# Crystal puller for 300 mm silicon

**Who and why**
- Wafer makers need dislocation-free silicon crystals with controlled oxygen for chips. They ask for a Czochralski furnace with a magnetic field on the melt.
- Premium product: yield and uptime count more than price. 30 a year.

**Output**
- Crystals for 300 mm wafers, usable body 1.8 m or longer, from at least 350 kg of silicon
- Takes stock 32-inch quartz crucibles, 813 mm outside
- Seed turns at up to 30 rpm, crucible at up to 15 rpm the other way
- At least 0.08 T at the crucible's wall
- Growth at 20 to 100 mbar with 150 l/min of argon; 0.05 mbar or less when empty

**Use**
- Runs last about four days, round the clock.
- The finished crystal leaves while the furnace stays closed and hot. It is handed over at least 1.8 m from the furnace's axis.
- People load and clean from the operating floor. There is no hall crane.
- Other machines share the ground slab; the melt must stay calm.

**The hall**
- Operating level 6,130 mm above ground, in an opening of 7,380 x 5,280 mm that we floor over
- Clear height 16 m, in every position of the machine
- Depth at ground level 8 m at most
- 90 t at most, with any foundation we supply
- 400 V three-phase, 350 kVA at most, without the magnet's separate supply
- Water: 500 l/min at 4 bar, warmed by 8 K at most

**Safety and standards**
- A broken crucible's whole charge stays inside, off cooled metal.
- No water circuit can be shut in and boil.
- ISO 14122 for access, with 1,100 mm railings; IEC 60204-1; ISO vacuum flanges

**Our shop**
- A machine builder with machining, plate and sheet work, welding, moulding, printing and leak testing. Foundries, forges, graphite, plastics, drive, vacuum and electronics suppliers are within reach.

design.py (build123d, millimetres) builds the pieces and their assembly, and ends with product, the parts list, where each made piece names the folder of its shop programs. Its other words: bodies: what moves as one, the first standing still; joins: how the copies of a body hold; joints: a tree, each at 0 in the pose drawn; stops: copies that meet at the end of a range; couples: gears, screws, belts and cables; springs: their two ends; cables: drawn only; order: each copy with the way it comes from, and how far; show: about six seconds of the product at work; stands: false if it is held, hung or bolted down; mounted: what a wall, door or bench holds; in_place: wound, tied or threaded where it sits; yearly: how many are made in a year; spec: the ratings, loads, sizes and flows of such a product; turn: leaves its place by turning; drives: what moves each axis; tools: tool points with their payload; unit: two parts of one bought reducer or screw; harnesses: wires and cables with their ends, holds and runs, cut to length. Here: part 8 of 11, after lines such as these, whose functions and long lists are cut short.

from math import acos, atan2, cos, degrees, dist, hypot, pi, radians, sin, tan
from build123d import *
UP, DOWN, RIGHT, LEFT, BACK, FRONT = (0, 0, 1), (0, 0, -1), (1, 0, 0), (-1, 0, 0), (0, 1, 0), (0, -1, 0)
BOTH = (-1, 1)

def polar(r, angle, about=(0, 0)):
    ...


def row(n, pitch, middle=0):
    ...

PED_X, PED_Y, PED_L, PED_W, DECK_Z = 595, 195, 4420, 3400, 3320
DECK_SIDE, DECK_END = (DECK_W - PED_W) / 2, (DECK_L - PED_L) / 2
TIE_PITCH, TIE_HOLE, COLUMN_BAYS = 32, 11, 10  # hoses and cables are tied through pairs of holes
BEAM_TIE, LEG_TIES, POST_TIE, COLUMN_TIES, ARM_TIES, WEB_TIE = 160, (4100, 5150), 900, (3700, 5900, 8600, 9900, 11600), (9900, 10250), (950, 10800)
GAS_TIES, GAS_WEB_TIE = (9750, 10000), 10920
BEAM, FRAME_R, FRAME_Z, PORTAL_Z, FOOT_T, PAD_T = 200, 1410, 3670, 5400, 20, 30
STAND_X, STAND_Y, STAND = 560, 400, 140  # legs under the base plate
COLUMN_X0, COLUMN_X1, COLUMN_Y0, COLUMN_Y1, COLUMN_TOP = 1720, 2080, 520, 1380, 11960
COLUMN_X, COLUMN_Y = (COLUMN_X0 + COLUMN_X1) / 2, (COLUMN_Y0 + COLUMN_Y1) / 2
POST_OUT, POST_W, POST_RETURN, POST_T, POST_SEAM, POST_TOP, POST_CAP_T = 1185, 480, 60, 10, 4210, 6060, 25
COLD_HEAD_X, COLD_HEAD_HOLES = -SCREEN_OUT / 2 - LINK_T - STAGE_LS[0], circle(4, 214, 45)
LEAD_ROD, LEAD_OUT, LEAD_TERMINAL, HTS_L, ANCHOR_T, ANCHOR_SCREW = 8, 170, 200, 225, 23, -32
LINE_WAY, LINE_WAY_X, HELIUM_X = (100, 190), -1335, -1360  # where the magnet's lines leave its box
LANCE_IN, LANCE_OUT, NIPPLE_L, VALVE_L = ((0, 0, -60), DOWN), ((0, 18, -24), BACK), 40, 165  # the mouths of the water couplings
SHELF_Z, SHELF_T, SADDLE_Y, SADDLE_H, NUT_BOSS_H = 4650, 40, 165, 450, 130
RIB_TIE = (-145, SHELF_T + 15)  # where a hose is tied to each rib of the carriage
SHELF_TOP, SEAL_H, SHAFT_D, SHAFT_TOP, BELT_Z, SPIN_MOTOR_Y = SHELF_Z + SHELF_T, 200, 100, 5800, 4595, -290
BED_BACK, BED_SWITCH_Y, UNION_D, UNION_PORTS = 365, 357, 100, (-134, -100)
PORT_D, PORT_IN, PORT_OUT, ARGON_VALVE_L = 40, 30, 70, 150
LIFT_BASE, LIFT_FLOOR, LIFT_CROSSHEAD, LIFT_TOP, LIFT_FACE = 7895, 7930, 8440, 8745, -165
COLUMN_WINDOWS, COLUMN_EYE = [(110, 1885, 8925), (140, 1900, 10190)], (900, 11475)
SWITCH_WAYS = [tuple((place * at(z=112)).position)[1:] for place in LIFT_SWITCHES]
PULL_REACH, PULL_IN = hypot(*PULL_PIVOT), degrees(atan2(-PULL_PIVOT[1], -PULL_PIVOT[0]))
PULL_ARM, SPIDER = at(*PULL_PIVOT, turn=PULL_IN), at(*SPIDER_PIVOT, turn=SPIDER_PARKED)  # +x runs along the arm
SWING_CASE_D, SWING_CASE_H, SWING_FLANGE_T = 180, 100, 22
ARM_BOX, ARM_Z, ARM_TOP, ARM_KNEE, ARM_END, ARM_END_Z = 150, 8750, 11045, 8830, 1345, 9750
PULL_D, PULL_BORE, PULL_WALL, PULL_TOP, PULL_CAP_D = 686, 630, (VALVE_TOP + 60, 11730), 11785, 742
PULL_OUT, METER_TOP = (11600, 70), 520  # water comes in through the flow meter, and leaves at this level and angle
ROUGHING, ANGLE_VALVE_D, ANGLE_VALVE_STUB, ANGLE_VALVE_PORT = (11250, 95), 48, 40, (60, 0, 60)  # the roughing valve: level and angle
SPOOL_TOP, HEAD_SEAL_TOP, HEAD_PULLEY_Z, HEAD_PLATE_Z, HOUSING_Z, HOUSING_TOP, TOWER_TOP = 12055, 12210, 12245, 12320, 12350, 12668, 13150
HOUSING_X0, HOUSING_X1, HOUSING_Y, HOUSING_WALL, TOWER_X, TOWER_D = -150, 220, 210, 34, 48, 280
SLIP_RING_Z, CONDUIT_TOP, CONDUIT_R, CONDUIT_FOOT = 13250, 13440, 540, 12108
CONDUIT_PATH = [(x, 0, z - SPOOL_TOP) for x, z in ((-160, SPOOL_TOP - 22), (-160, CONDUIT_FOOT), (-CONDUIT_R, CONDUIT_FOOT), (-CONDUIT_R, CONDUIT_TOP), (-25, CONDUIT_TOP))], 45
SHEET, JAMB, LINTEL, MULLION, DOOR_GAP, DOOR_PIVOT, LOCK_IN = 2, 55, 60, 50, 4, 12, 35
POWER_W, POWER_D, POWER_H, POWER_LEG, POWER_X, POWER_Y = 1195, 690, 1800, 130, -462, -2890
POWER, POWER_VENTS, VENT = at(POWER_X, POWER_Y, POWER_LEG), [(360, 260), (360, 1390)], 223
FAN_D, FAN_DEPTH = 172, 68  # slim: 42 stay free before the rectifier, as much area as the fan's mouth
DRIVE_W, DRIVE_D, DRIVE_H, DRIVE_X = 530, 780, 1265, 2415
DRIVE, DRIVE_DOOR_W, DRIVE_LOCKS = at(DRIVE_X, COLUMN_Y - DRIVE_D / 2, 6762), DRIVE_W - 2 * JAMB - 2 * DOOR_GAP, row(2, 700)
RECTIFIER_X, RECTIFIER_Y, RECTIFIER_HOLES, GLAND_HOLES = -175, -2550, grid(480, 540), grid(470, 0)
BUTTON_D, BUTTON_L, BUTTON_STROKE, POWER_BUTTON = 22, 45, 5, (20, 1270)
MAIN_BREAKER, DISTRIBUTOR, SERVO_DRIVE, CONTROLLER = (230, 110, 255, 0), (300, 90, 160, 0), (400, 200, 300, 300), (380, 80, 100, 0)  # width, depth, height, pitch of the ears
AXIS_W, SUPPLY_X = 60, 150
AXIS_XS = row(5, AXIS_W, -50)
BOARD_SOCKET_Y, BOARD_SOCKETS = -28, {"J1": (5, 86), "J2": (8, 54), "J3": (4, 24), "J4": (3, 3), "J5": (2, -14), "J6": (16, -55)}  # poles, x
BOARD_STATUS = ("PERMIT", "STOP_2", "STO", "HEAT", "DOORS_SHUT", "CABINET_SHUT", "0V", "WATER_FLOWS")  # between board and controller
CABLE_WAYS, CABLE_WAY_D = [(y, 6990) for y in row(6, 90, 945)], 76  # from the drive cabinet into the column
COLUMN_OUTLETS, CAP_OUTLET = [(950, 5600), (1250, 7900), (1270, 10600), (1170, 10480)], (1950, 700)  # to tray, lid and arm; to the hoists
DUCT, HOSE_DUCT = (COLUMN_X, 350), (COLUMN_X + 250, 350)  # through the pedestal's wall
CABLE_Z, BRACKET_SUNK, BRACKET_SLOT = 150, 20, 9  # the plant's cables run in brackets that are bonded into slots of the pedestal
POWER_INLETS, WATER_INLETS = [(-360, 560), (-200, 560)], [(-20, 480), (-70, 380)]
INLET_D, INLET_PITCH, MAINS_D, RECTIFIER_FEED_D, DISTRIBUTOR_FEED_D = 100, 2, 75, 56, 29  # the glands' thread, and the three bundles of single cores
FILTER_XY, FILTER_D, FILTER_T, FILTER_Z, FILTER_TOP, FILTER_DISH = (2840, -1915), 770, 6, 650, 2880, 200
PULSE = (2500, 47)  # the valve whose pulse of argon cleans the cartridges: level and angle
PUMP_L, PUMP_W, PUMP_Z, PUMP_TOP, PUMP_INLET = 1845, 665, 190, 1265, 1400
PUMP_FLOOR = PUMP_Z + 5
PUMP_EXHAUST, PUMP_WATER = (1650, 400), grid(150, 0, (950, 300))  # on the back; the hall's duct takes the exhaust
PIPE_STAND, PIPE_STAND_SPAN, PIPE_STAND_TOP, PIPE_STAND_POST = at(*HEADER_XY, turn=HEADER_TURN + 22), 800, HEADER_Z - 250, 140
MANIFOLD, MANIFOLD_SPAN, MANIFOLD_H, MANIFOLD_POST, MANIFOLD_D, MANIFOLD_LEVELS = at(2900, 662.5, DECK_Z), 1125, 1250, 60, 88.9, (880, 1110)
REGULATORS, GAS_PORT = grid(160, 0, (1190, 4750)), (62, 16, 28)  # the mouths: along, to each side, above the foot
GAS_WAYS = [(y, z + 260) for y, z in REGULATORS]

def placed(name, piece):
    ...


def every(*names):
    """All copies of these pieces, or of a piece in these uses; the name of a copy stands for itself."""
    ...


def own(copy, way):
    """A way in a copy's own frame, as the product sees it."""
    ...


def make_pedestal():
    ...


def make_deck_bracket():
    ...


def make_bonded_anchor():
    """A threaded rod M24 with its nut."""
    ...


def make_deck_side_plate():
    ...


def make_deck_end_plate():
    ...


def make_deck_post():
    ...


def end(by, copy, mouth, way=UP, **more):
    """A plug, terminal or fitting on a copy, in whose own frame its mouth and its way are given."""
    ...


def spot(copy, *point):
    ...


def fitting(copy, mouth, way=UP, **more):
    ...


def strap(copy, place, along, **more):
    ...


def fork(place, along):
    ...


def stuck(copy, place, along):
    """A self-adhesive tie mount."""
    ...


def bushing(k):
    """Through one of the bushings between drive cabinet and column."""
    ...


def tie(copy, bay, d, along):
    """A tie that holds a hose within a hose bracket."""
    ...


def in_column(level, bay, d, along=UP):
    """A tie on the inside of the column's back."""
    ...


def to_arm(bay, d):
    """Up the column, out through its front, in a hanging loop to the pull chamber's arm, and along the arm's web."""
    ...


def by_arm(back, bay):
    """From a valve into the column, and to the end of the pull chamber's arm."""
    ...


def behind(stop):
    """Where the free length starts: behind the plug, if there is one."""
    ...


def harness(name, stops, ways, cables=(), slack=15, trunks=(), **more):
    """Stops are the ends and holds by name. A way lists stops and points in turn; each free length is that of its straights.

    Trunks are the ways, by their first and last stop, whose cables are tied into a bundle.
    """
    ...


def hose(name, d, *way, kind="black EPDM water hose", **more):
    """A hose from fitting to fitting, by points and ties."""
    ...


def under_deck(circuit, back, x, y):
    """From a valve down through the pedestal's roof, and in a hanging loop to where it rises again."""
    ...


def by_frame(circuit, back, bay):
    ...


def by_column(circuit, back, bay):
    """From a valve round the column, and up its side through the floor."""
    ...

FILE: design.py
def to_lid(back, bay):
    """The lid's hoses are tied high up, and hang in loops that are long enough for the pull arm's whole stroke."""
    return [*by_column(6, back, bay), tie("Column hose bracket-6", bay, HOSE_D, UP)]


def lance(number, out=False):
    return fitting(f"Water lance-{number}", *(LANCE_OUT if out else LANCE_IN))


def link(name, a, b, *way):
    """From one electrode's outlet to the next one's inlet."""
    (x0, _, z), x1 = lance(a, True)["at"], lance(b)["at"][0]
    return hose(name, SMALL_HOSE_D, lance(a, True), (x0 + 5, 130, z - 55), *way, (x1 - 40, 60, z - 225), (x1, 0, z - 145), lance(b))


def seal_port(side):
    """A water port of the crucible's feedthrough, and the way to it from below."""
    angle = 50 * side - 90
    return [(180 * side, -140, SHELF_Z - 70), strap("Crucible carriage-1", spot("Crucible carriage-1", 176 * side, *RIB_TIE), (0, 0.2, 1), after="@crucible slide"),
            (165 * side, -150, SHELF_TOP + 115),
            fitting("Crucible seal housing-1", (*polar(100, angle), 140), (*polar(1, angle), 0), exit=(0.7 * side, -0.65, 0.3), after="@crucible slide")]


def union(back):
    s = 1 if back else -1
    return fitting("Water union body-1", (50 * s, 0, UNION_PORTS[back]), (s, 0, 0), exit=(s, -0.4, 0) if back else (s, 0, -0.6))


def by_duct(back):
    """From the eighth valve down through the pedestal, and out at the foot of its wall."""
    x, z = HOSE_DUCT[0] - 50 + 45 * back, HOSE_DUCT[1] - 50
    return [*under_deck(8, back, 0, 0)[:4], (x + 150, 650, 1300), (x + 30, -400, 480), (x, -1150, z), (x, -1480, z)]


def pump_water(pump, out):
    x, z = PUMP_WATER[out]
    return fitting(f"Pump-{pump}", (x, PUMP_W / 2 + 30, z), BACK)


def under_pump(x, d, along=FRONT):
    """Two mounts under the first pump keep a hose off the ground."""
    return [stuck("Pump-1", (x, y, PUMP_FLOOR - d / 2), along) | {"after": "Pump-1"} for y in (-2180, -2400)]


def under_cabinet(x, d):
    return stuck("Power cabinet floor-1", (x, POWER_Y + POWER_D - 8, POWER_LEG - 12 - d / 2), FRONT)


def on_filter(level, angle, d, along):
    return stuck("Filter shell-1", (*polar((FILTER_D + d) / 2, angle, FILTER_XY), level), along)


def rectifier_water(out):
    """From the wall's brackets, in under the power cabinet and up to the rectifier."""
    (x, y, _), level = spot("Power cabinet floor-1", *WATER_INLETS[out], 0), 420 + 100 * out
    return [*(tie(f"Pedestal bracket-{k}", 2 + out, HOSE_D, LEFT) for k in (3, 2, 1)), (x + 130, -1600, 120), (x, -1850, 100),
            under_cabinet(x, HOSE_D), (x, y + 35, 90), (x, y, 170),
            (x, y, level - 110), fitting("Rectifier-1", (RECTIFIER_X - 200, y, level), LEFT, exit=(-1, 0, -0.7))]


def regulator(number, outlet):
    """The first is for argon, the second for air."""
    reach, aside, level = GAS_PORT
    return fitting(f"Gas regulator-{number}", (-reach, aside * outlet, level), LEFT)


def into_column(number, outlet):
    y, z = GAS_WAYS[number - 1]
    return [(COLUMN_X1 + 28, y + 12 * outlet, z - 90), (COLUMN_X1 - 8, y + 12 * outlet, z), (COLUMN_X1 - 90, y - 20, z + 50)]


def gas_lines():
    """Argon and the roughing hose go up the column and over the arm to the pull chamber; air goes with the roughing hose to the bypass valve."""
    d, (y, z), (x, level), web = 44, COLUMN_OUTLETS[3], HOSE_DUCT, lambda *point: (PULL_ARM * Pos(*point)).position
    stops = {"header": fitting("Roughing port-1", (0, 0, 0)), "bypass": fitting("Bypass valve-1", (0, 55, 210), BACK), "argon": regulator(1, -1), "air": regulator(2, 1),
             **{f"pump {k}": hold for k, hold in enumerate(under_pump(2175, d, BACK))},
             **{label: strap("Pipe stand post-2", spot("Pipe stand post-2", (PIPE_STAND_POST + d) / 2, 0, POST_TIE * share), DOWN, after="@pipe stand") for label, share in (("post", 1), ("stand", 0.5))},
             **{f"roof {k}": tie(f"Pedestal bracket-{k + 3}", 3, d, BACK) for k in (1, 2)}, **{f"column {k}": in_column(k, 8, d) for k in range(4)},
             "bracket": tie("Column hose bracket-4", 3, d, DOWN), "web": strap("Pull arm web-1", web(WEB_TIE[0], -11 - d / 2, GAS_WEB_TIE), (*polar(1, PULL_IN), 0)),
             **{label: strap("Pull arm upright-1", spot("Pull arm upright-1", -(ARM_BOX + d) / 2 - 1, -TIE_PITCH, tied - ARM_Z), UP) for label, tied in zip(("low", "high"), GAS_TIES)},
             "valve": fitting("Roughing valve-1", ANGLE_VALVE_PORT, RIGHT), "controller": fitting("Argon flow controller-1", (34, 0, -190), DOWN)}
    return harness("Gas lines", stops, [
        ["header", (2690, -2655, 1630), (2720, -2640, 1420), (2480, -2690, 1230), (2220, -2697, 1100), "post", "stand", (2180, -2700, 240), (2175, -2630, 140), "pump 1", "pump 0",
         (x + 45, -1650, level - 70), (x + 45, -1480, level - 40), (x + 45, -1220, level - 40), (x + 30, -1020, 480), (1970, -950, 2600), (1950, -820, 2830), "roof 1", "roof 2",
         (COLUMN_X + 35, COLUMN_Y - 200, 2800), (COLUMN_X + 30, COLUMN_Y - 30, 2830), (COLUMN_X + 30, COLUMN_Y + 15, 2980), (COLUMN_X + 30, COLUMN_Y + 15, DECK_Z + 40),
         "column 0", (1985, 1060, 5310), "column 1", (1985, 1060, 8010), "column 2", "column 3", (1990, y - 40, z - 220), (1880, y, z - 20), (1740, y, z + 10), (1650, y + 30, z - 120), "bracket",
         (1640, 1240, 9650), (1500, 1180, 9330), (1300, 1030, 9330), (1205, 905, 9560), "low", "high", web(255, -110, 10220), web(330, -160, 10500), web(600, -110, 10860), "web",
         web(1300, -190, 10930), (120, 560, 10900), (-20, 450, 11000), "valve"],
        ["argon", *into_column(1, -1), (1980, 1080, 5300), "column 1"], ["air", *into_column(2, 1)[:2], (1990, 1250, 4950), (2020, 1100, 4000), "column 0"],
        ["post", (2230, -2690, 1130), (2650, -2560, 1500), (2805, -2400, 1950), "bypass"],
        ["web", web(1300, -230, 10850), (60, 560, 10600), (-200, 400, 10280), (-335, 265, 10280), "controller"]],
        [{"kind": "grey corrugated stainless vacuum hose", "d": ROUGHING_HOSE_D, "from": "header", "to": "valve"},
         {"kind": ARGON_HOSE, "d": ARGON_HOSE_D, "from": "argon", "to": "controller"}, {"kind": AIR_HOSE, "d": AIR_HOSE_D, "from": "air", "to": "bypass"}], 0)


def nipple(copy, **more):
    return fitting(copy, (0, 0, NIPPLE_L), **more)


HOSE_D, SMALL_HOSE_D, ROUGHING_HOSE_D, ARGON_HOSE_D, AIR_HOSE_D = 27, 20, 33, 16, 8  # bores of 19, 13, 25, 10 and 6
ARGON_HOSE, AIR_HOSE = "grey corrugated stainless argon hose", "black PU hose 8x6"
HOSES = [
    hose("Electrode feed", SMALL_HOSE_D, *under_deck(1, False, -430, -60), lance(1)),
    link("Left electrode link", 1, 3, (-390, 150, 3820)),
    link("Middle electrode link", 3, 4, (-220, 140, 3780), (0, 135, 3740), (140, 130, 3740)),
    link("Right electrode link", 4, 2, (320, 150, 3820)),
    hose("Electrode return", SMALL_HOSE_D, *under_deck(1, True, 430, 150), (430, 150, 3880), lance(2, True)),
    hose("Crucible shaft feed", SMALL_HOSE_D, *under_deck(2, False, -170, 0), (-170, 0, 4250), union(False)),
    hose("Crucible seal link", SMALL_HOSE_D, union(True), (150, -55, 4480), *seal_port(1)),
    hose("Crucible shaft return", SMALL_HOSE_D, *under_deck(2, True, -135, -190), (-135, -195, 3900), (-165, -190, 4300), *seal_port(-1)[1:]),
    hose("Base plate feed", HOSE_D, *by_frame(3, False, 0), (700, -90, 4200), (380, -170, 5000), nipple("Base water nipple-1")),
    hose("Base plate return", HOSE_D, *by_frame(3, True, 3), (700, 90, 4200), (380, 170, 5000), nipple("Base water nipple-2")),
    hose("Lower chamber feed", HOSE_D, *by_frame(4, False, 1), (798, -66, 5000), (798, -70, 5600), nipple("Lower water nipple-1")),
    hose("Lower chamber return", HOSE_D, *by_frame(4, True, 2), (798, 66, 5000), (798, 70, 5600), nipple("Lower water nipple-2")),
    hose("Upper chamber feed", HOSE_D, *by_column(5, False, 3), (1800, 1430, 7450), (1450, 1350, 7650), (900, 1080, 7520), nipple("Water nipple-1", after=every("Water nipple-1")[0]), after="@upper chamber"),
    hose("Upper chamber return", HOSE_D, *by_column(5, True, 2), (1840, 1460, 7480), (1450, 1450, 7700), (800, 1200, 7560), nipple("Jacket outlet nipple-1"), after="@upper chamber"),
    hose("Lid feed", HOSE_D, *to_lid(False, 1), (1880, 1435, 8150), (1720, 1425, 8200), (1480, 1320, 7960), (1200, 1080, 7680), (880, 850, 7615), nipple("Water nipple-2")),
    hose("Valve water link", HOSE_D, nipple("Neck water nipple-1"), (250, 440, 8090), (260, 600, 7985), (205, 760, 7985), (170, 822, 8080),
         nipple("Valve water nipple-1", after="@isolation valve"), after="@lid"),
    hose("Lid return", HOSE_D, *to_lid(True, 0), (1915, 1460, 8230), (1700, 1490, 8350), (1400, 1340, 8190), (1080, 980, 7880), (820, 710, 7830), (660, 585, 7990),
         nipple("Valve water nipple-2")),
    hose("Pull chamber feed", HOSE_D, *by_arm(False, 0), (110, 400, 10560), (120, 480, 10300), (-60, 490, 9980), (-300, 300, 9680), fitting("Water flow meter-1", (0, 0, METER_TOP))),
    hose("Pull chamber return", HOSE_D, *by_arm(True, 1), (110, 400, 10840), (120, 480, 11100), (165, 460, 11400), nipple("Pull water nipple-1", exit=(0.1, 0.3, -1))),
    hose("Rectifier water", HOSE_D, *by_duct(False), (2040, -1660, 260), (1800, -1700, 190), (1500, -1570, 140), *rectifier_water(False)),
    hose("First pump water", HOSE_D, pump_water(1, False), (1480, -1750, 250), (1470, -1600, 130), *rectifier_water(True)),
    hose("Second pump water", HOSE_D, pump_water(1, True), (1640, -1790, 270), (1740, -1770, 190), *under_pump(1820, HOSE_D), (1960, -2900, 150), (2200, -3100, 170), (2350, -3200, 280), pump_water(2, False)),
    hose("Pump water return", HOSE_D, *by_duct(True), (2140, -1750, 210), (2190, -2020, 140), under_pump(2230, HOSE_D)[0], (2260, -2290, 170),
         stuck("Pump-1", (2400, -2420, PUMP_FLOOR - HOSE_D / 2), (0.7, -0.7, 0)), (2550, -2700, 130), (2520, -3150, 270), pump_water(2, True)),
    gas_lines(),
    hose("Argon feed", ARGON_HOSE_D, fitting("Argon flow controller-1", (34, 0, 115)), (-335, 260, 10900), (-190, 330, 11450), (-40, 400, 11760), (50, 340, 11910), (150, 215, 11950),
         fitting("Argon inlet-1", (0, 0, 0), after="@pull chamber"), kind=ARGON_HOSE),
    hose("Valve air", AIR_HOSE_D, regulator(2, -1), *into_column(2, -1), (1980, 1150, 5280), in_column(1, 9, AIR_HOSE_D), (1880, 1280, 6900), (1860, 1230, 7800), (1760, 1225, 7900), (1665, 1222, 7970),
         tie("Column hose bracket-5", 3, AIR_HOSE_D, UP), (1600, 1170, 8230), (1400, 950, 8110), (1150, 600, 7660), (900, 330, 7860), (640, 30, 8130),
         fitting("Valve actuator case-1", (171, -45, -70), DOWN), kind=AIR_HOSE),
    hose("Furnace argon", ARGON_HOSE_D, regulator(1, 1), *into_column(1, 1), (1950, 1120, 5280), in_column(1, 7, ARGON_HOSE_D), (1850, 1180, 6500), (1820, 1310, 7000),
         (1830, 1290, 7780), (1760, 1280, 7890), (1675, 1310, 7965), tie("Column hose bracket-5", 0, ARGON_HOSE_D, UP), (1600, 1300, 8330), (1350, 1130, 8290), (850, 900, 7980),
         (300, 920, 7820), (-120, 860, 7940), (-225, 660, 8020), fitting("Furnace argon valve-1", (0, 0, ARGON_VALVE_L)), kind=ARGON_HOSE),
    hose("Filter argon", ARGON_HOSE_D, fitting("Pulse valve-1", ANGLE_VALVE_PORT, RIGHT),
         *(on_filter(level, PULSE[1], ARGON_HOSE_D, DOWN) for level in (2000, 1300, 700)),
         {"by": "open", "at": [*polar((FILTER_D + ARGON_HOSE_D) / 2, PULSE[1], FILTER_XY), 0], "out": UP}, kind=ARGON_HOSE),  # from the hall's line, through the ground
    hose("Main valve air", AIR_HOSE_D, fitting("Bypass valve-1", (0, 55, 250), BACK), (2890, -2440, 1950), (3100, -2300, 1800), spot("Main valve-1", -290, 160, 110),
         fitting("Main valve-1", (-170, 195, 110), LEFT), kind=AIR_HOSE),
]


# ---- Wiring


def cable(kind, start, to, *cores, first=1, pins=None, **more):
    """A core is its net, colour and amps. The pins count from first at the start; at the other end from 1, unless they are listed."""
    return {"kind": kind, "from": start, "to": to, "cores": [[net, str(first + k), str(pins[k] if pins else k + 1), *rest] for k, (net, *rest) in enumerate(cores)], **more}


def phases(name, amps):
    return [*((f"{name} L{k}", colour, amps) for k, colour in enumerate(("brown", "black", "grey"), 1)), ("PE", "green-yellow", 0)]


def servo_cable(motor, amps, mm2=0.75, d=11):
    """Power, brake and the encoder's twisted pair share one screened cable."""
    pairs = [(f"{motor} {net}", f"{colour} {size} mm2", load) for net, colour, size, load in
             (("brake +", "red", 0.5, 1.5), ("brake -", "blue", 0.5, 1.5), ("encoder +", "white", 0.25, 0.1), ("encoder -", "violet", 0.25, 0.1))]
    return cable(f"8x{mm2} screened robot cable", f"{motor} drive", motor, *phases(motor, amps), *pairs, d=d)


def bus_cable(unit, amps, mm2=0.75):
    """24 V and a twisted fieldbus pair."""
    return cable(f"4x{mm2} screened cable", f"{unit} port", unit, ("+24V", "brown", amps), (f"{unit} A", "white", 0.1), ("0V", "blue", amps), (f"{unit} B", "black", 0.1))


def switch_cable(switch, start="inputs", first=1):
    return cable("3x0.34 screened robot cable", start, switch, ("+24V", "brown", 0.05), ("0V", "blue", 0.02), (switch.upper().replace(" ", "_"), "black", 0.03), first=first, pins=(1, 3, 4))


def gauge_cable(unit, start="inputs", first=1):
    """24 V and a twisted data pair."""
    return cable("4x0.34 screened robot cable", start, unit, ("+24V", "brown", 0.4), (f"{unit} A", "white", 0.05), ("0V", "blue", 0.4), (f"{unit} B", "black", 0.05), first=first)


def pair_cable(unit, start="inputs", first=1, nets=None):
    out, back = nets or (f"{unit} +", f"{unit} -")
    return cable("2x0.5 screened robot cable", start, unit, (out, "brown", 0.5), (back, "blue", 0.5), first=first)


def stop_cable(button, start, *nets):
    return cable("4x0.5 cable", start, button, *((net, colour, 0.3) for net, colour in zip(nets, ("brown", "white", "blue", "black"))))


def field(*units):
    """The cables from one of the controller's terminal strips. A unit is the kind of its cable and its name, and takes the next free terminals."""
    cables = []
    for kind, unit in units:
        cables.append(kind(unit, first=1 + sum(len(laid["cores"]) for laid in cables)))
    return cables


def inputs(strip):
    return {"inputs": end("spring", "Controller-1", (row(4, 92)[strip], -CONTROLLER[1], 28), FRONT, row=RIGHT, pitch=3.5, after="Controller-1")}


def plug(copy, mouth, way=UP, **more):
    return end("M12 4", copy, mouth, way, keyed="numbered", **more)


def switch(copy, **more):
    return plug(copy, (0, 0, 30), **more)


def axes(**numbers):
    """The sockets under the servo drive; each module has two axes."""
    return {f"{motor} drive": end("M23 8", "Servo drive-1", (AXIS_XS[(k - 1) // 2], -70 - 80 * (k % 2), -SERVO_DRIVE[2] / 2), DOWN, keyed="coded inserts") for motor, k in numbers.items()}


def from_cabinet(bay, d, sockets):
    """The stops and ways from these sockets to a tie under the drives, and the points from there into the column."""
    hold, (y, z) = tie("Panel bracket-2", bay, d, DOWN), CABLE_WAYS[5 - bay]
    x0, y0, z0 = hold["at"]

    def down(x, y, z):
        return [(x, y - 90, z - 50), (x, y - 130, z - 200), (x, y - 130, z0 + 300)] if z > z0 + 500 else [(x, y, z - 50)]

    ways = [[label, *down(*behind(socket)), "panel"] for label, socket in sockets.items()]
    return sockets | {"panel": hold}, ways, ["panel", (x0 - 10, y0 - 15, z0 - 100), (x0 - 110, (y0 + 2 * y) / 3, z - 10), *bushing(5 - bay)]


def port(x, by="M12 4"):
    return end(by, "Controller-1", (x, -CONTROLLER[1], -20), FRONT, keyed="numbered")


def lower_drives():
    stops, ways, trunk = from_cabinet(3, 30, axes(magnet=10, lift=9, spin=8) | inputs(3))
    limits = {f"{name.lower()} {side}": switch(f"{name} end switch-{k}", after="@crucible slide") for name in ("Magnet", "Crucible") for k, side in ((1, "low"), (2, "high"))}
    stops |= limits | {"post": stuck("Lift post-4", (POST_OUT + 4, 730, 5000), DOWN)}
    stops |= {"column": in_column(1, 3, 30, DOWN), "tray": strap("Cable tray-1", (FRAME_R - 62, 600, PORTAL_Z + 70), FRONT),
              **{f"beam {k}": strap(f"Frame cross beam-{k}", spot(f"Frame cross beam-{k}", 0, BEAM_TIE, (BEAM + d) / 2), LEFT) for k, d in ((4, 28), (5, 16), (3, 16))},
              **{label: strap("Stand leg-4", (STAND_X, STAND_Y - STAND / 2 - 11, z), UP) for label, z in zip(("leg", "top"), LEG_TIES)},
              "loop": strap("Stand leg-3", (STAND_X, STAND / 2 + 7 - STAND_Y, LEG_TIES[1]), DOWN), "magnet": end("M23 8", "Magnet motor case-1", (60, -150, 450), RIGHT),
              "lift": end("M17 8", "Crucible lift motor case-1", (0, -55, 302), FRONT, exit=RIGHT, after="@crucible slide"), "spin": end("M17 8", "Crucible spin motor case-1", (55, 0, 280), RIGHT)}
    return harness("Lower drives", stops, [
        *ways, [*trunk, (1960, 905, 6930), (1960, 905, 6700), "column", (1980, 930, 5660), (1780, *COLUMN_OUTLETS[0]), (1600, 940, 5580), (1420, 800, 5530), "tray",
                (1360, 420, 5500), (1330, 290, 5560), (1275, 200, 5450), (1270, BEAM_TIE, 3900), (1180, BEAM_TIE, 3730), "beam 4", (700, 220, 3720), (570, 310, 3880), "leg", "top",
                (500, 290, 5340), (300, 230, 5392), (200, 150, 5392), "lift"],
        ["top", (STAND_X, 220, 5320), (STAND_X, -220, 5320), "loop", (540, -310, 4750), (430, -300, 4620), (320, -295, 4750), (240, -290, 4950), "spin"],
        ["beam 4", "beam 5", "beam 3", (-1120, 120, 3760), (-1150, -110, 4050), "magnet"],
        ["tray", (1350, 480, 5560), (1350, 560, 5800), (1340, 740, 5935), "magnet high"],
        ["tray", (1345, 480, 5540), (1280, 470, 5540), (1240, 600, 5300), "post", (1230, 730, 4850), (1300, 760, 4770), "magnet low"],
        ["leg", (520, 300, 4250), (400, 400, 4230), (230, 425, 4100), (70, 500, 4030), "crucible low"],
        ["top", (500, 310, 5260), (400, 400, 5200), (230, 425, 5080), (80, 445, 5010), "crucible high"]],
        [servo_cable("magnet", 12, 2.5, 15), servo_cable("lift", 2.5), servo_cable("spin", 2.5), *field(*((switch_cable, name) for name in limits))],
        trunks=[("inputs", "panel"), ("panel", "lift")])


def lid_drives():
    stops, ways, trunk = from_cabinet(0, 27, axes(near=1, far=2) | {"valve port": port(-160)} | inputs(0))
    for k in (1, 2):  # a Pt100 on each cable's tip is cemented into a well of the neck
        well = f"Neck water socket-{k + 1}"
        stops[f"probe {k}"] = {"by": "open", "at": spot(well, 0, 0, 0), "out": own(well, UP)}
    stops |= {"back": fork((-250, 420, 7920), (-0.7, -0.7, 0)), "shield low": switch("Shield end switch-1"), "shield high": switch("Shield end switch-2"),
              "upright": stuck("Shield lift upright-2", spot("Shield lift upright-2", 30, LIFT_FACE - 31, 300), UP),
              "camera": plug("Diameter camera-1", (0, -70, 60), FRONT), "pyrometer": plug("Pyrometer-1", (0, 30, 50), BACK),
              "furnace gauge": plug("Furnace gauge-1", (0, -55, 130), FRONT), "furnace argon": plug("Furnace argon valve-1", (0, 30, 80), BACK)}
    stops |= {"lid": fork((650, 400, 7900), (-0.8, -0.6, 0)), "column": tie("Column hose bracket-5", 1, 27, UP),
              "near": end("M17 8", "Shield motor case-1", (0, 30, 90), BACK), "far": end("M17 8", "Shield motor case-2", (0, 30, 90), BACK),
              "valve": plug("Valve actuator case-1", (123, -45, -70), DOWN)}
    return harness("Lid drives", stops, [
        *ways, [*trunk, (1940, 1190, 7110), (1900, 1250, 7760), (1760, *COLUMN_OUTLETS[1]), (1665, 1250, 7970), "column", (1600, 1200, 8220), (1400, 1020, 8180), (1000, 690, 7950), "lid", (560, 150, 7980), "valve"],
        ["lid", (640, 250, 7900), (800, 0, 7920), spot("Shield motor case-1", 0, 220, 80), "near"],
        ["lid", (500, 380, 7900), (150, 620, 7900), "back", (-450, 130, 7950), (-680, 90, 7970), spot("Shield motor case-2", 0, 220, 80), "far"],
        ["back", (-340, 370, 7970), (-420, 470, 8060), "upright", spot("Shield end switch-1", -40, -90, 110), "shield low"], ["upright", spot("Shield end switch-2", -60, -110, 100), "shield high"],
        ["back", (-420, 170, 7930), spot("Diameter camera-1", 0, -200, 60), "camera"], ["back", (-450, 140, 7900), (-680, 90, 7860), spot("Pyrometer-1", 0, 150, 50), "pyrometer"],
        ["lid", (540, 150, 7930), (470, -130, 8020), (410, -220, 8065), "probe 1"], ["lid", (500, 150, 7920), (370, -150, 7950), (230, -320, 7970), (70, -415, 8030), "probe 2"],
        ["lid", (500, 400, 7920), spot("Furnace gauge-1", 20, -220, 130), "furnace gauge"], ["back", (-330, 340, 7940), spot("Furnace argon valve-1", 10, 170, 80), "furnace argon"]],
        [servo_cable("near", 1.5), servo_cable("far", 1.5), bus_cable("valve", 0.5),
         *field((switch_cable, "shield low"), (switch_cable, "shield high"), (gauge_cable, "camera"), (gauge_cable, "pyrometer"), (pair_cable, "probe 1"), (pair_cable, "probe 2"),
                (gauge_cable, "furnace gauge"), (gauge_cable, "furnace argon"))],
        trunks=[("inputs", "panel"), ("panel", "valve"), ("lid", "far")])


def column_drives():
    stops, ways, trunk = from_cabinet(2, 27, axes(pull=5, spider=6, swing=7) | inputs(2))
    limits = {name: switch(f"Lift end switch-{k}", after=every(f"Lift end switch-{k}")[0]) for k, name in enumerate(("pull low", "spider low", "pull high", "spider high"), 1)}
    inside = (["column 2", (1990, 880, 8740), (1900, 800, 8730)], ["column 2", (1980, 860, 8730), (1920, 790, 8600), (1920, 780, 7950)],
              ["column 4", (1990, 880, 11710), (1910, 790, 11560)], ["column 4", (1990, 860, 11750)])
    for name, (y, z), way in zip(limits, SWITCH_WAYS, inside):
        ways.append([*way, (COLUMN_X0 + 110, y, z + 20), (COLUMN_X0 + 40, y, z), (COLUMN_X0 - 22, y, z), name])
    _, x, z = COLUMN_WINDOWS[0]
    stops |= {**limits, **{f"column {k}": in_column(k, 3, 27) | {"after": "Column back-1"} for k in (2, 3, 4)}, "cap": fork((*CAP_OUTLET, COLUMN_TOP + 20), UP),
              "window": strap("Column side-1", (x, COLUMN_Y0 - 7, z - 250), DOWN), "swing": end("M17 8", "Swing motor case-2", (0, 200, 7), DOWN),
              **{name: end("M23 8", f"Hoist gearbox-{k}", (560, y, 110), way, keyed="coded inserts") for name, k, y, way in (("pull", 1, -30, FRONT), ("spider", 2, 130, BACK))}}
    return harness("Column drives", stops, [
        *ways, [*trunk, (1940, 970, 7110), *(f"column {k}" for k in (2, 3, 4)), "cap", (1940, 760, 12110), "pull"], ["cap", (1970, 690, 12140), (2120, 640, 12130), "spider"],
        ["column 2", (1950, 720, 8880), (x, 530, z), (x, 460, z - 80), "window", (x + 20, 440, 7900), (1860, 330, 7750), (1800, 230, 7900), "swing"]],
        [servo_cable("pull", 3.5), servo_cable("spider", 3.5), servo_cable("swing", 0.7), *field(*((switch_cable, name) for name in limits))],
        trunks=[("inputs", "panel"), ("panel", "pull")])


def head_feed(start, to):
    """230 V for the winch's drive."""
    return cable("3x0.75 flex cable", start, to, ("head L", "brown", 2.5), ("head N", "blue", 2.5), ("PE", "green-yellow", 0))


def head_bus(unit, start="inputs", first=1, pins=(4, 5, 6)):
    """The winch's fieldbus: a twisted pair and its ground, on signal ways of the slip ring."""
    return cable("3x0.34 screened robot cable", start, unit, ("head A", "white", 0.1), ("head B", "black", 0.1), ("0V", "blue", 0.1), first=first, pins=pins)


def bridge_cable(start, to):
    cores = ("excitation +", "brown"), ("weight +", "white"), ("excitation -", "blue"), ("weight -", "black")
    return cable("4x0.25 screened cable", start, to, *((net, colour, 0.03) for net, colour in cores))


def arm_drives():
    stops, ways, trunk = from_cabinet(1, 25, axes(swing=3, rotation=4) | inputs(1) | {"supply": end("M17 5", "Servo drive-1", (SUPPLY_X - 25, -SERVO_DRIVE[1], -110), FRONT, exit=DOWN)})
    arm = {f"arm {k}" if isinstance(stop, dict) else tuple(stop): stop for k, stop in enumerate(to_arm(2, 25))}
    holds = {label: stop for label, stop in arm.items() if isinstance(label, str)}
    conduit = [spot("Head conduit-1", edge @ share) for edge in FilletPolyline(*CONDUIT_PATH[0], radius=CONDUIT_PATH[1]).wire().order_edges() for share in (0, 0.5)]
    stops |= holds | {"cap": strap("Spool post-2", spot("Spool post-2", 0, 25, 110), UP, after="Spool post-2"), "swing": end("M17 8", "Swing motor case-1", (0, -SWING_CASE_D / 2, 55), FRONT),
                      "rotation": end("M17 8", "Head motor case-1", (0, 65, -220), BACK), "ring": end("spring", "Slip ring stator-1", (10, 0, CONDUIT_TOP - TOWER_TOP), LEFT, row=own("Slip ring stator-1", BACK), pitch=2)}
    stops |= {"gauge": plug("Vacuum gauge-1", (0, 55, 130), BACK), "argon": plug("Argon flow controller-1", (31, -28, 80), FRONT),
              "roughing": plug("Roughing valve-1", (0, -25, 130), FRONT), "meter": plug("Water flow meter-1", (0, -34, 380), FRONT),
              "jacket": stuck("Pull chamber jacket-1", (*polar(PULL_D / 2 + 4, 115), 9900), DOWN)}
    web, round_arm = list(holds)[-1], (PULL_ARM * Pos(ARM_END - 40, -170, WEB_TIE[1] - 50)).position
    return harness("Arm drives", stops, [
        *ways, [*trunk, (1940, 1075, 7110), *arm, (200, 350, 11000), (200, 360, 11780), (130, 220, 11810), "cap", (130, 130, 11990), (290, 30, 12000), "rotation"],
        [list(holds)[-2], spot("Swing motor case-1", 200, -170, 0), spot("Swing motor case-1", 70, -260, 60), "swing"],
        ["cap", (20, 150, 11960), (-70, 140, 11920), (-130, 95, 11950), *conduit, "ring"], ["cap", (0, 190, 11990), (-110, 170, 11970), "gauge"],
        [web, round_arm, (30, 390, 10720), (-220, 370, 10700), "argon"], [web, round_arm, (190, 470, 11050), (130, 495, 11230), "roughing"],
        [web, round_arm, (30, 380, 10600), (-130, 335, 10200), "jacket", (-170, 340, 9400), (-240, 360, 9170), "meter"]],
        [servo_cable("swing", 0.7), servo_cable("rotation", 4), head_feed("supply", "ring"),
         *field((gauge_cable, "gauge"), (gauge_cable, "argon"), (pair_cable, "roughing"), (switch_cable, "meter"), (head_bus, "ring"))], trunks=[("inputs", "panel"), ("panel", "rotation")])


def plant():
    """From the power cabinet along the pedestal to the pumps, and through pedestal and column to the drive cabinet."""
    breakers = {f"{name} breaker": end("screw", "Distributor-1", (x, -45, -DISTRIBUTOR[2] / 2), DOWN, row=RIGHT, pitch=12) for name, x in zip(("pump 1", "pump 2", "drives"), row(4, 70)[1:])}
    x, y = spot("Power cabinet floor-1", *POWER_INLETS[1])[:2]
    stops = breakers | {
        "panel": tie("Panel bracket-1", 1, 38, DOWN), **{f"wall {k}": tie(f"Pedestal bracket-{k}", 1, 40, RIGHT) for k in (1, 2, 3)},
        **{f"roof {k}": tie(f"Pedestal bracket-{k + 3}", 1, 34, BACK) for k in (1, 2)},
        "stand": strap("Pipe stand post-2", spot("Pipe stand post-2", -PIPE_STAND_POST / 2 - 15, 0, CABLE_Z), own("Pipe stand post-2", FRONT)),
        "foot": in_column(0, 2, 26), "column": in_column(1, 2, 26), "cabinet": fork((2575, 1120, 7150), UP),
        "post": strap("Pipe stand post-2", spot("Pipe stand post-2", -PIPE_STAND_POST / 2 - 7, 0, POST_TIE), UP),
        "drives": end("screw", "Servo drive-1", (SUPPLY_X + 10, -180, -SERVO_DRIVE[2] / 2), DOWN, row=RIGHT, pitch=14), "gauges port": port(160, "M12 power 4"), "gauges": end("M12 power 4", "Gauge box-1", (-100, 200, 0), DOWN),
        **{f"pump {k}": end("M40 4", f"Pump cover-{k}", (450, PUMP_W / 2, 245), BACK) for k in (1, 2)}}
    return harness("Plant", stops, [
        *([label, (*stop["at"][:2], 1250), (-630, -2280, 1050), "panel"] for label, stop in breakers.items()),
        ["panel", (x - 12, y, 220), (x - 12, y, 140), (x + 10, y + 110, 55), (-350, -1600, CABLE_Z), "wall 1", "wall 2", "wall 3",
         (DUCT[0] - 200, -1590, 280), (DUCT[0] - 60, -1560, 330), (DUCT[0], -1450, DUCT[1]), (DUCT[0], -1200, DUCT[1]), (DUCT[0], -1070, 480), (DUCT[0], -950, 2650), (DUCT[0], -850, 2830),
         "roof 1", "roof 2", (COLUMN_X, COLUMN_Y - 120, 2860), (COLUMN_X, COLUMN_Y, 2950), (COLUMN_X, COLUMN_Y, DECK_Z), "foot", "column",
         (1930, 820, 6850), *bushing(1)[::-1], (2480, 1100, 6930), "cabinet", "drives"],
        ["cabinet", (2590, 1060, 7400), (2600, 1050, 7750), (2580, 1110, 7860), "gauges port"],
        ["wall 2", (880, -1570, 190), (1030, -1720, 230), "pump 1"],
        ["wall 3", (1450, -1600, CABLE_Z), (1950, -2720, 140), "stand", (2150, -2960, 160), (1980, -3170, 230), "pump 2"],
        ["stand", spot("Pipe stand post-2", -95, -120, 230), "post", spot("Gauge box-1", -160, 200, -250), "gauges"]],
        [*(cable("4x10 cable", f"pump {k} breaker", f"pump {k}", *phases(f"pump {k}", 28)) for k in (1, 2)),
         cable("5x16 cable", "drives breaker", "drives", *phases("drives", 32), ("drives N", "blue", 4)), bus_cable("gauges", 3, 2.5)])


def mains():
    """Single cores from the hall's supply to the main breaker, and from there to rectifier and distributor. Each bundle is strapped to a bracket beside the breaker."""
    def feed(name, start, holds, points, to, net, abreast, mm2, amps, neutral=True):
        wires = [[core, f"from.{k}", f"to.{k}", f"{mm2} mm2 {colour} flex 600 V", load]
                 for k, (core, colour, load) in enumerate(phases(net, amps / abreast) + [("N", "blue", 5)] * neutral, 1) for _ in range(abreast if k <= 3 else 1)]
        laid = harness(name, {"from": start, **holds, "to": to}, [["from", *holds, *points, "to"]], slack=5, wires=wires)
        return laid | {"runs": [{"via": laid["runs"][0], "cover": "ties"}]}

    def terminals(y, side):
        return end("screw", "Main breaker-1", (0, y, side * MAIN_BREAKER[2] / 2), (0, 0, side), row=RIGHT, pitch=44)

    x, y = spot("Power cabinet floor-1", *POWER_INLETS[0])[:2]
    hall = {"by": "open", "at": [x, y, 0], "out": UP}
    rectifier = end("screw", "Rectifier-1", (RECTIFIER_X - 200, RECTIFIER_Y, 1300), LEFT, row=BACK, pitch=44)
    distributor = end("screw", "Distributor-1", (-DISTRIBUTOR[0] / 2 + 0.5, -45, 0), LEFT, row=DOWN, pitch=22)
    outside = lambda bracket, d: strap(bracket, spot(bracket, TIE_PITCH, -74 - d / 2, 55), UP)
    gland = {"by": "Cable gland-1", "at": spot("Cable gland-1", 0, 0, 57), "along": UP}
    return [feed("Mains", hall, {"gland": gland, "bracket": outside("Panel bracket-3", MAINS_D)}, [], terminals(-70, -1), "mains", 2, 240, 430),
            feed("Rectifier feed", terminals(-92, 1), {"bracket": outside("Panel bracket-4", RECTIFIER_FEED_D)}, [(-795, -2390, 1295), (-620, -2530, 1305)], rectifier, "main", 2, 150, 350, False),
            feed("Distributor feed", terminals(-35, 1), {"bracket": tie("Panel bracket-4", 2, DISTRIBUTOR_FEED_D, UP)}, [(-880, -2275, 1290), (-960, -2275, 1400)], distributor, "main", 1, 50, 95)]


def socket(ref):
    """A plug on the interlock board."""
    return {"board": "Interlock board-1", "ref": ref, "at": spot("Interlock board-1", BOARD_SOCKETS[ref][1], BOARD_SOCKET_Y, 20), "out": FRONT}

def interlock():
    """From the board to supply module, controller, stop button and door switch beside it, to the manifold's flow switches, and to the power cabinet."""
    (x, y, z), inlet, wall = DRIVE.position, spot("Power cabinet floor-1", *POWER_INLETS[1], 0), DRIVE_X + DRIVE_W / 2 - SHEET
    chain = [f"flow {k}" for k in (*range(16, 8, -1), *range(1, 9))]
    stops = {ref: socket(ref) for ref in BOARD_SOCKETS} | {
        **{label: stuck("Drive cabinet end-1", (x + aside, y + 470, z + d / 2), FRONT) for label, aside, d in (("right", 60, 14), ("floor", -30, 18))},
        "wall": stuck("Drive cabinet shell-1", (wall - 8, y + 330, z + 450), UP),
        "supply": end("spring", "Servo drive-1", (SUPPLY_X + 25, -SERVO_DRIVE[1], -70), FRONT, row=RIGHT, pitch=5), "controller": port(0, "M12 8"), "rectifier port": port(-80),
        "drive door": switch("Drive door switch-1"), "left door": switch("Power door switch-1"), "right door": switch("Power door switch-2"),
        **{f"stop {k}": plug(f"Stop switch-{k}", (0, 0, -BUTTON_L), DOWN) for k in (1, 2, 3, 4)},
        "inside": fork((2020, *bushing(0)[1][1:]), LEFT), **{f"column {k}": in_column(k, 1, 6) for k in (2, 3, 4)},
        "column": in_column(1, 0, 20, DOWN), "foot": in_column(0, 0, 20, DOWN), "bar": stuck("Manifold top bar-1", (2846, 1200, DECK_Z + MANIFOLD_H + 30), FRONT),
        **{f"roof {k}": tie(f"Pedestal bracket-{k + 3}", 0, 20, FRONT) for k in (1, 2)}, **{f"wall {k}": tie(f"Pedestal bracket-{k}", 0, 20, LEFT) for k in (1, 2, 3)},
        "inlet": under_cabinet(inlet[0] + 35, 18), "panel": tie("Panel bracket-1", 3, 20, UP), "back": stuck("Power cabinet back-1", (-470, POWER_Y + POWER_D - 12, 1150), UP),
        "roof": stuck("Power cabinet roof-1", (-480, -2560, POWER_LEG + POWER_H - 6), FRONT), "lamp": end("lead", "Power lamp-1", (0, 0, -25), DOWN),
        "release": end("spring", "Main breaker-1", (MAIN_BREAKER[0] / 2 - 0.5, -55, 0), RIGHT, row=UP, pitch=5),
        **{label: plug("Rectifier-1", (RECTIFIER_X - 200, RECTIFIER_Y + 130, level), LEFT) for label, level in (("enable", 850), ("rectifier", 920))},
        **{label: end("spring", f"Water valve-{label[5:]}", (-28, 0, 78), LEFT, row=RIGHT, pitch=5) for label in chain}}
    hops = [stop for a, b in zip(chain, chain[1:]) for stop in (*flow_link(stops[a]["at"], stops[b]["at"]), b)]
    # the flow switches (terminals 1 and 2) lie in series; the way back leads over their bridged terminals 3 and 4
    nets = ["+24V", *(f"FLOW_{k}" for k in range(1, len(chain))), *["WATER"] * len(chain)]
    terminals = ["J5.1", *(f"{label}.{pin}" for label in chain for pin in (1, 2)), *(f"{label}.{pin}" for label in chain[-2::-1] for pin in (3, 4)), "J5.2"]
    # both contacts of the column's three stop buttons lie in series
    buttons = [[net, a, b, "0.75 mm2 red flex", 0.3]
               for pin, series in ((1, ("TRIP_1", "TRIP_A", "TRIP_B", "TRIP_2")), (3, ("+24V", "STOP_A", "STOP_B", "STOP_1")))
               for net, a, b in zip(series, (f"J3.{pin}", *(f"stop {k}.{pin + 1}" for k in (1, 3, 2))), (*(f"stop {k}.{pin}" for k in (1, 3, 2)), f"J3.{pin + 1}"))]
    laid = harness("Interlock", stops, [
        *([ref, (stops[ref]["at"][0], y + 640, z + 90), "right" if ref < "J4" else "floor"] for ref in BOARD_SOCKETS),
        ["floor", (x + 10, y + 560, z + 20), (x + 120, y + 560, z + 20), (wall - 40, y + 400, z + 170), "wall"],
        ["right", (x + 100, y + 350, z + 30), (wall - 40, y + 320, z + 170), "wall", (wall - 40, y + 400, z + 720), "supply"],
        ["inside", (1965, 715, 7050), (1985, 680, 7440), "stop 1"], ["column", (1990, 760, 5310), (1990, 710, 4790), "stop 2"],
        ["inside", (1965, 730, 7060), (1995, 790, 8010), "column 2", "column 3", (1995, 830, 10710), "column 4", (2010, 720, 11780), "stop 3"],
        *(["wall", (wall - 60, y + 380, z + 800), spot("Controller-1", u + 30, -260, -50), label] for label, u in (("controller", 0), ("rectifier port", -80))),
        ["floor", (x - 40, y + 330, z + 60), (x - 150, y + 240, z + 450), (x - 165, y + 190, z + 620), "drive door"],
        ["floor", (x - 20, y + 320, z + 40), (x - 110, y + 180, z + 180), *bushing(0), "inside", (1940, 740, 6900), (1970, 790, 6500), "column", (1980, 800, 5310), "foot",
         (COLUMN_X - 10, COLUMN_Y - 35, DECK_Z + 60), (COLUMN_X - 25, COLUMN_Y - 25, 2900), (COLUMN_X - 45, COLUMN_Y - 130, 2840), "roof 2", "roof 1",
         (DUCT[0] - 48, -830, 2830), (DUCT[0] - 48, -930, 2650), (DUCT[0] - 40, -1070, 480), (DUCT[0] - 35, -1200, DUCT[1] + 15), (DUCT[0] - 35, -1490, DUCT[1] + 15),
         (DUCT[0] - 110, -1570, 350), (1480, -1560, 220), "wall 3", "wall 2", "wall 1", (-420, -1600, 190), (inlet[0] + 50, -1950, 110), "inlet", (inlet[0] + 32, inlet[1] + 35, 85), (inlet[0] + 25, inlet[1], 135), (inlet[0] + 24, inlet[1], 220),
         "panel", "back", (-490, -2330, 1600), (-480, -2450, 1880), "roof", (-620, -2690, 1840), (-820, -2755, 1820), "lamp"],
        *(["roof", (stops[label]["at"][0], -2700, 1860), label] for label in ("left door", "right door")),
        ["back", (-455, -2300, 1270), (-442, -2370, 1360), "stop 4"], ["panel", (-590, -2290, 800), "release"],
        *(["panel", (-575, -2280, 690), (-550, -2370, stops[label]["at"][2] - 80), (-510, -2415, stops[label]["at"][2] - 10), label] for label in ("enable", "rectifier")),
        ["column", (1990, 850, 5310), (1990, 890, 4850), (2072, 900, 4770), (2300, 1050, 4720), (2720, 1300, 4630), "bar", (2815, 1155, 4540), (2790, 1150, 4360), chain[0], *hops]],
        [cable("5x0.75 cable", "J1", "supply", ("+24V_IN", "red", 0.6), ("0V", "blue", 0.6), ("STO", "black", 0.1), ("STO", "grey", 0.1), ("0V", "white", 0.2)),
         cable("8x0.25 screened cable", "J2", "controller", *((net, colour, 0.03) for net, colour in zip(BOARD_STATUS, ("white", "brown", "green", "yellow", "grey", "pink", "blue", "red")))),
         switch_cable("drive door", "J4"),
         stop_cable("stop 4", "J6", "TRIP_2", "TRIP_3", "STOP_1", "STOP_2"), pair_cable("release", "J6", 5, ("TRIP_1", "TRIP_3")),
         switch_cable("left door", "J6", 7), switch_cable("right door", "J6", 10), pair_cable("enable", "J6", 13, ("HEAT", "0V")), pair_cable("lamp", "J6", 15, ("HEAT", "0V")),
         bus_cable("rectifier", 0.3, 0.34)],
        wires=[[net, *terminals[2 * k:2 * k + 2], "0.75 mm2 blue flex", 0.03] for k, net in enumerate(nets)] + buttons,
        trunks=[("J6", "floor"), ("right", "supply"), ("floor", "lamp"), ("inside", "stop 1"), ("column", "stop 2"), ("inside", "stop 3")])
    return laid | {"ends": laid["ends"] | {ref: {"board": "Interlock board-1", "ref": ref} for ref in BOARD_SOCKETS}}


def flow_link(a, b):
    """The wire hangs from one valve's flow switch to the next; from the upper row to the lower it goes round the first valve."""
    (x, y0, z0), (_, y1, z1) = a, b
    return [(x, (y0 + y1) / 2, z0 - 60)] if abs(z0 - z1) < 1 else [(x, y0 - 50, z0 - 100), (x, y0 - 50, z1 - 40)]


def fans():
    """From the distributor's 6 A breaker along the cabinet's back and down both sides."""
    back, level = POWER_Y + POWER_D - 2 * SHEET - 9, POWER_LEG + POWER_H - 90
    stops = {"breaker": end("screw", "Distributor-1", (-90, -45, DISTRIBUTOR[2] / 2), row=RIGHT, pitch=8),
             "back": stuck("Power cabinet back-1", (-780, back, level - 130), UP), "across": stuck("Power cabinet back-1", (-100, back, level), RIGHT)}
    ways = [["breaker", "back"], ["back", (-700, back - 10, level), "across"]]
    for k, (s, start) in enumerate(zip(BOTH, ("back", "across"))):
        x, y, side = POWER_X + s * (POWER_W / 2 - SHEET - 6), back - 110, f"side {k + 1}"
        stops[side] = stuck(f"Power cabinet side-{k + 1}", (x, y, level - 170), DOWN)
        ways.append([start, (x - s * 110, back - 40, level), side])
        for fan, (_, z) in enumerate(POWER_VENTS, 2 * k + 1):
            stops[f"fan {fan}"] = end("spring", f"Cabinet fan-{fan}", (0, -s * FAN_D / 2, -50), (0, -s, 0), row=RIGHT, pitch=5)
            ways.append([side, (x - s * 30, y, POWER_LEG + z + 40), f"fan {fan}"])
    cores = ("fans L", "brown", 0.2), ("N", "blue", 0.2), ("PE", "green-yellow", 0)
    return harness("Fans", stops, ways, [cable("3x0.75 cable", "breaker", f"fan {k + 1}", *cores, first=3 * k + 1) for k in range(4)])


def pump_control():
    """The gauge box starts and watches the pumps, and works the main, vent, bypass, pulse and burn-off valves."""
    stops = {"inputs": end("spring", "Gauge box-1", (70, 100, 60), RIGHT, row=own("Gauge box-1", BACK), pitch=3.5), "fork": fork(spot("Gauge box-1", 180, 90, -120), DOWN),
             "vent": plug("Vent valve-1", (0, -25, 130), FRONT), "bypass": plug("Bypass valve-1", (55, 0, 210), RIGHT), "main": plug("Main valve-1", (-170, 195, 165), LEFT),
             "pulse": plug("Pulse valve-1", (0, -25, 130), FRONT), "burn-off": plug("Burn-off valve-1", (0, -25, 130), FRONT),
             **{f"shell {k}": on_filter(level, 5, 8, UP) for k, level in enumerate((1760, 2280))},
             **{f"pump {k}": plug(f"Pump cover-{k}", (x, PUMP_W / 2, 1235), BACK) for k, x in ((1, 1800), (2, 1040))}}
    return harness("Pump control", stops, [
        ["inputs", spot("Gauge box-1", 160, 95, 40), "fork", (2570, -2810, 1450), (2500, -2450, 1380), (2380, -1990, 1360), (2370, -1850, 1320), "pump 1"], ["fork", (2600, -2880, 1400), (2590, -3000, 1200), (2550, -3200, 1190), "pump 2"],
        ["fork", (2530, -2850, 1500), (2300, -2900, 1470), spot("Vent valve-1", 0, -180, 130), "vent"], ["fork", (2620, -2740, 1740), spot("Bypass valve-1", 210, 50, 210), "bypass"],
        ["fork", (2640, -2720, 1760), (3000, -2380, 1720), spot("Main valve-1", -330, 160, 165), "main"],
        ["fork", (2650, -2700, 1620), (3010, -2340, 1580), (3220, -2060, 1580), (3240, -1915, 1640), "shell 0", (3260, -1860, 1850), (3350, -1830, 1750), spot("Burn-off valve-1", 0, -120, 130), "burn-off"],
        ["shell 0", "shell 1", spot("Pulse valve-1", 40, -150, 110), "pulse"]],
        field((gauge_cable, "pump 1"), (gauge_cable, "pump 2"), *((pair_cable, name) for name in ("vent", "bypass", "main", "pulse", "burn-off"))), trunks=[("inputs", "pump 1")])


def magnet_loop(aside, d):
    """The holds and the way of a loop that hangs from the magnet's box to a bracket on the post, and is long enough for the whole stroke."""
    box, (x, y, z) = (spot(bracket, s * aside, -74 - d / 2, 55) for bracket, s in (("Box hose bracket-1", 1), ("Magnet hose bracket-1", -1)))
    r = (y - box[1]) / 2
    bend = [(x, *polar(r, a, (y - r, z - 150))) for a in range(180, 361, 45)]
    stops = {"box": strap("Box hose bracket-1", box, DOWN), "post": strap("Magnet hose bracket-1", (x, y, z), UP, after="@magnet"),
             "supply": {"by": "open", "at": [x - 160, y, z + 180], "out": RIGHT, "after": "@magnet"}}
    return stops, ["box", *bend, "post", (x - 10, y, z + 80), (x - 47, y, z + 133), (x - 100, y, z + 170), "supply"]


def magnet_lines():
    """Each coil has its own two cables, so that the cusp can be shifted. From the bracket all go on to the supply and the helium compressor, which stand apart."""
    laid = {"slack": 5, "after": every("Cold head screw")[-1]}
    for side, s in enumerate((1, -1)):
        stops, loop = magnet_loop(-1.5 * s * TIE_PITCH, 28)
        leads = {f"coil {coil + 1}": end("ring M10", lead, (-4, 0, LEAD_TERMINAL), (0, s, 0), row=UP) for coil, lead in enumerate(every("Current lead")[side::2])}
        ways = [["coil 1", (-1302, s * 140, 6572), (-1320, s * 70, 6540), "box"],
                ["coil 2", (-1302, s * 150, 7055), (-1325, s * 100, 6990), (-1350, s * 100, 6750), (-1350, s * 75, 6600), "box"], loop]
        yield harness(f"Magnet cables {side + 1}", stops | leads, ways, **laid,
                      wires=[[f"{coil} {'+-'[side]}", f"{coil}.1", f"supply.{k}", f"70 mm2 {('red', 'blue')[side]} flex", 120] for k, coil in enumerate(leads, 1)])
    stops, loop = magnet_loop(0, 42)
    helium = {name: fitting("Cold head-1", (-60, y, COLD_HEAD_X - HELIUM_X), LEFT) for name, y in (("feed", -22), ("return", 22))}
    yield harness("Cold head lines", stops | helium | {"motor": end("M17 4", "Cold head-1", (-60, 0, 125), LEFT)}, [*([name, "box"] for name in ("motor", *helium)), loop],
                  [cable("4x0.75 robot cable", "motor", "supply", *phases("cold head", 0.5)),
                   *({"kind": "grey braided stainless helium hose", "d": 22, "from": name, "to": "supply"} for name in helium)], **laid)


def earths():
    """Each cabinet is bonded to its PE block, and each door to its cabinet. The drive cabinet's bolt takes the earth on to column, frame, furnace and deck."""
    def bond(name, start, points, to, mm2, slack=30):
        return harness(f"{name} earth", {"from": start, "to": to}, [["from", *points, "to"]], slack=slack, wires=[["PE", "from", "to", f"{mm2} mm2 green-yellow flex 600 V", 0]])

    def door(name, copy, level, floor, stud):
        return bond(name, end("weld", floor, stud), [], end("weld", copy, (70, SHEET - DOOR_PIVOT, level), BACK), 6, 150)

    return [bond("Power cabinet", end("screw", "Main breaker-1", (MAIN_BREAKER[0] / 2 - 0.5, -55, -90), RIGHT), [(-590, -2290, 700), (-590, -2285, 260)],
                 end("ring M12", "Rectifier bolt-2", (0, 0, 0), LEFT, row=UP), 120),
            bond("Column", end("screw", "Servo drive-1", (SUPPLY_X, -100, -SERVO_DRIVE[2] / 2), DOWN), [spot("Drive cabinet end-1", 120, 480, 540), spot("Drive cabinet end-1", -200, 260, 170)],
                 end("ring M12", "Drive cabinet bolt-1", (0, 0, 0), BACK, row=RIGHT), 16),
            bond("Deck", end("weld", "Frame side beam-2", (-BEAM / 2, PED_X, -50), LEFT), [(PED_X, 1700, 3500), (PED_X, 1900, 3450)], end("weld", "Deck side plate-2", (60 - DECK_SIDE, 0, 0)), 50),
            door("Left door", "Power door-1", -680, "Power cabinet floor-1", (-480, 130, 0)), door("Right door", "Power door-2", 680, "Power cabinet floor-1", (575, 130, 0)),
            door("Drive door", "Drive door-1", 480, "Drive cabinet end-1", (170, 130, 4))]


WIRING = [
    *mains(), *earths(), plant(), lower_drives(), lid_drives(), column_drives(), arm_drives(), interlock(), fans(), pump_control(), *magnet_lines(),
    harness("Control feed", {"control port": end("spring", "Servo drive-1", (SUPPLY_X - 30, -SERVO_DRIVE[1], 90), FRONT, row=RIGHT, pitch=5), "control": port(80, "M12 power 4")},
            [["control port", spot("Controller-1", 110, -320, -130), spot("Controller-1", 90, -270, -25), "control"]], [bus_cable("control", 8, 1.5)], after=every("Drive gear screw")[-1]),
    harness("Head feed", {"ring": end("lead", "Slip ring rotor-1", (-29, 0, 40), LEFT), "drive": end("M17 5", "Head amplifier-1", (0, -20, 320)), "bus": plug("Head amplifier-1", (0, -90, 320))},
            [["ring", (-120, 0, 13170), (-180, 0, 13050), "drive"], ["ring", (-120, -25, 13165), (-180, -60, 13030), "bus"]],
            [head_feed("ring", "drive"), head_bus("bus", "ring", 4, (2, 4, 3))]),
    harness("Winch", {"winch drive": end("M17 8", "Head amplifier-1", (0, 70, 320)), "winch": end("M17 8", "Winch motor case-1", (-290, -164, 60), FRONT)},
            [["winch drive", (-190, 100, 12800), (-190, 180, 12850), (-190, 260, 12800), "winch"]], [servo_cable("winch", 2.5)]),
    harness("Load cell", {"cell": end("M8 4", "Load cell-1", (0, 0, 40)), "tower": stuck("Tower tube-1", (TOWER_X, TOWER_D / 2 + 4, 12950), DOWN), "box": plug("Head terminal box-1", (10, 25, 175))},
            [["cell", (80, 40, 13260), (60, 150, 13220), "tower", (0, 230, 12780), (-200, 380, 12720), "box"]], [bridge_cable("cell", "box")]),
    harness("Weight signal", {"box": plug("Head terminal box-1", (-20, -30, 175)), "amplifier": plug("Head amplifier-1", (-52, 155, 255), LEFT)},
            [["box", (-290, 335, 12660), (-370, 300, 12690), (-380, 200, 12630), "amplifier"]], [bridge_cable("box", "amplifier")]),
    harness("Throttle", {"box": end("M12 8", "Gauge box-1", (70, -150, 60), RIGHT), "motor": end("M12 8", "Throttle motor case-1", (0, 130, 350), BACK)},
            [["box", spot("Gauge box-1", 220, -170, 60), spot("Throttle motor case-1", -30, 270, 330), "motor"]],
            [cable("8x0.5 screened cable", "box", "motor", *((f"throttle {net}", colour, amps) for net, colour, amps in (
                ("A+", "white", 2), ("A-", "brown", 2), ("B+", "green", 2), ("B-", "yellow", 2), ("5V", "grey", 0.1), ("0V", "pink", 0.1), ("clock", "blue", 0.02), ("data", "red", 0.02))))]),
]


if __name__ == "__main__":
    assembly = Compound(children=[
        *placed("Pedestal", make_pedestal()),  # Pedestal
        *placed("Deck bracket", make_deck_bracket()),  # Deck bracket
        *placed("Bonded anchor", make_bonded_anchor()),  # Bonded anchor
        *placed("Deck side plate", make_deck_side_plate()),  # Deck side plate
        *placed("Deck end plate", make_deck_end_plate()),  # Deck end plate
        *placed("Deck post", make_deck_post()),  # Deck post
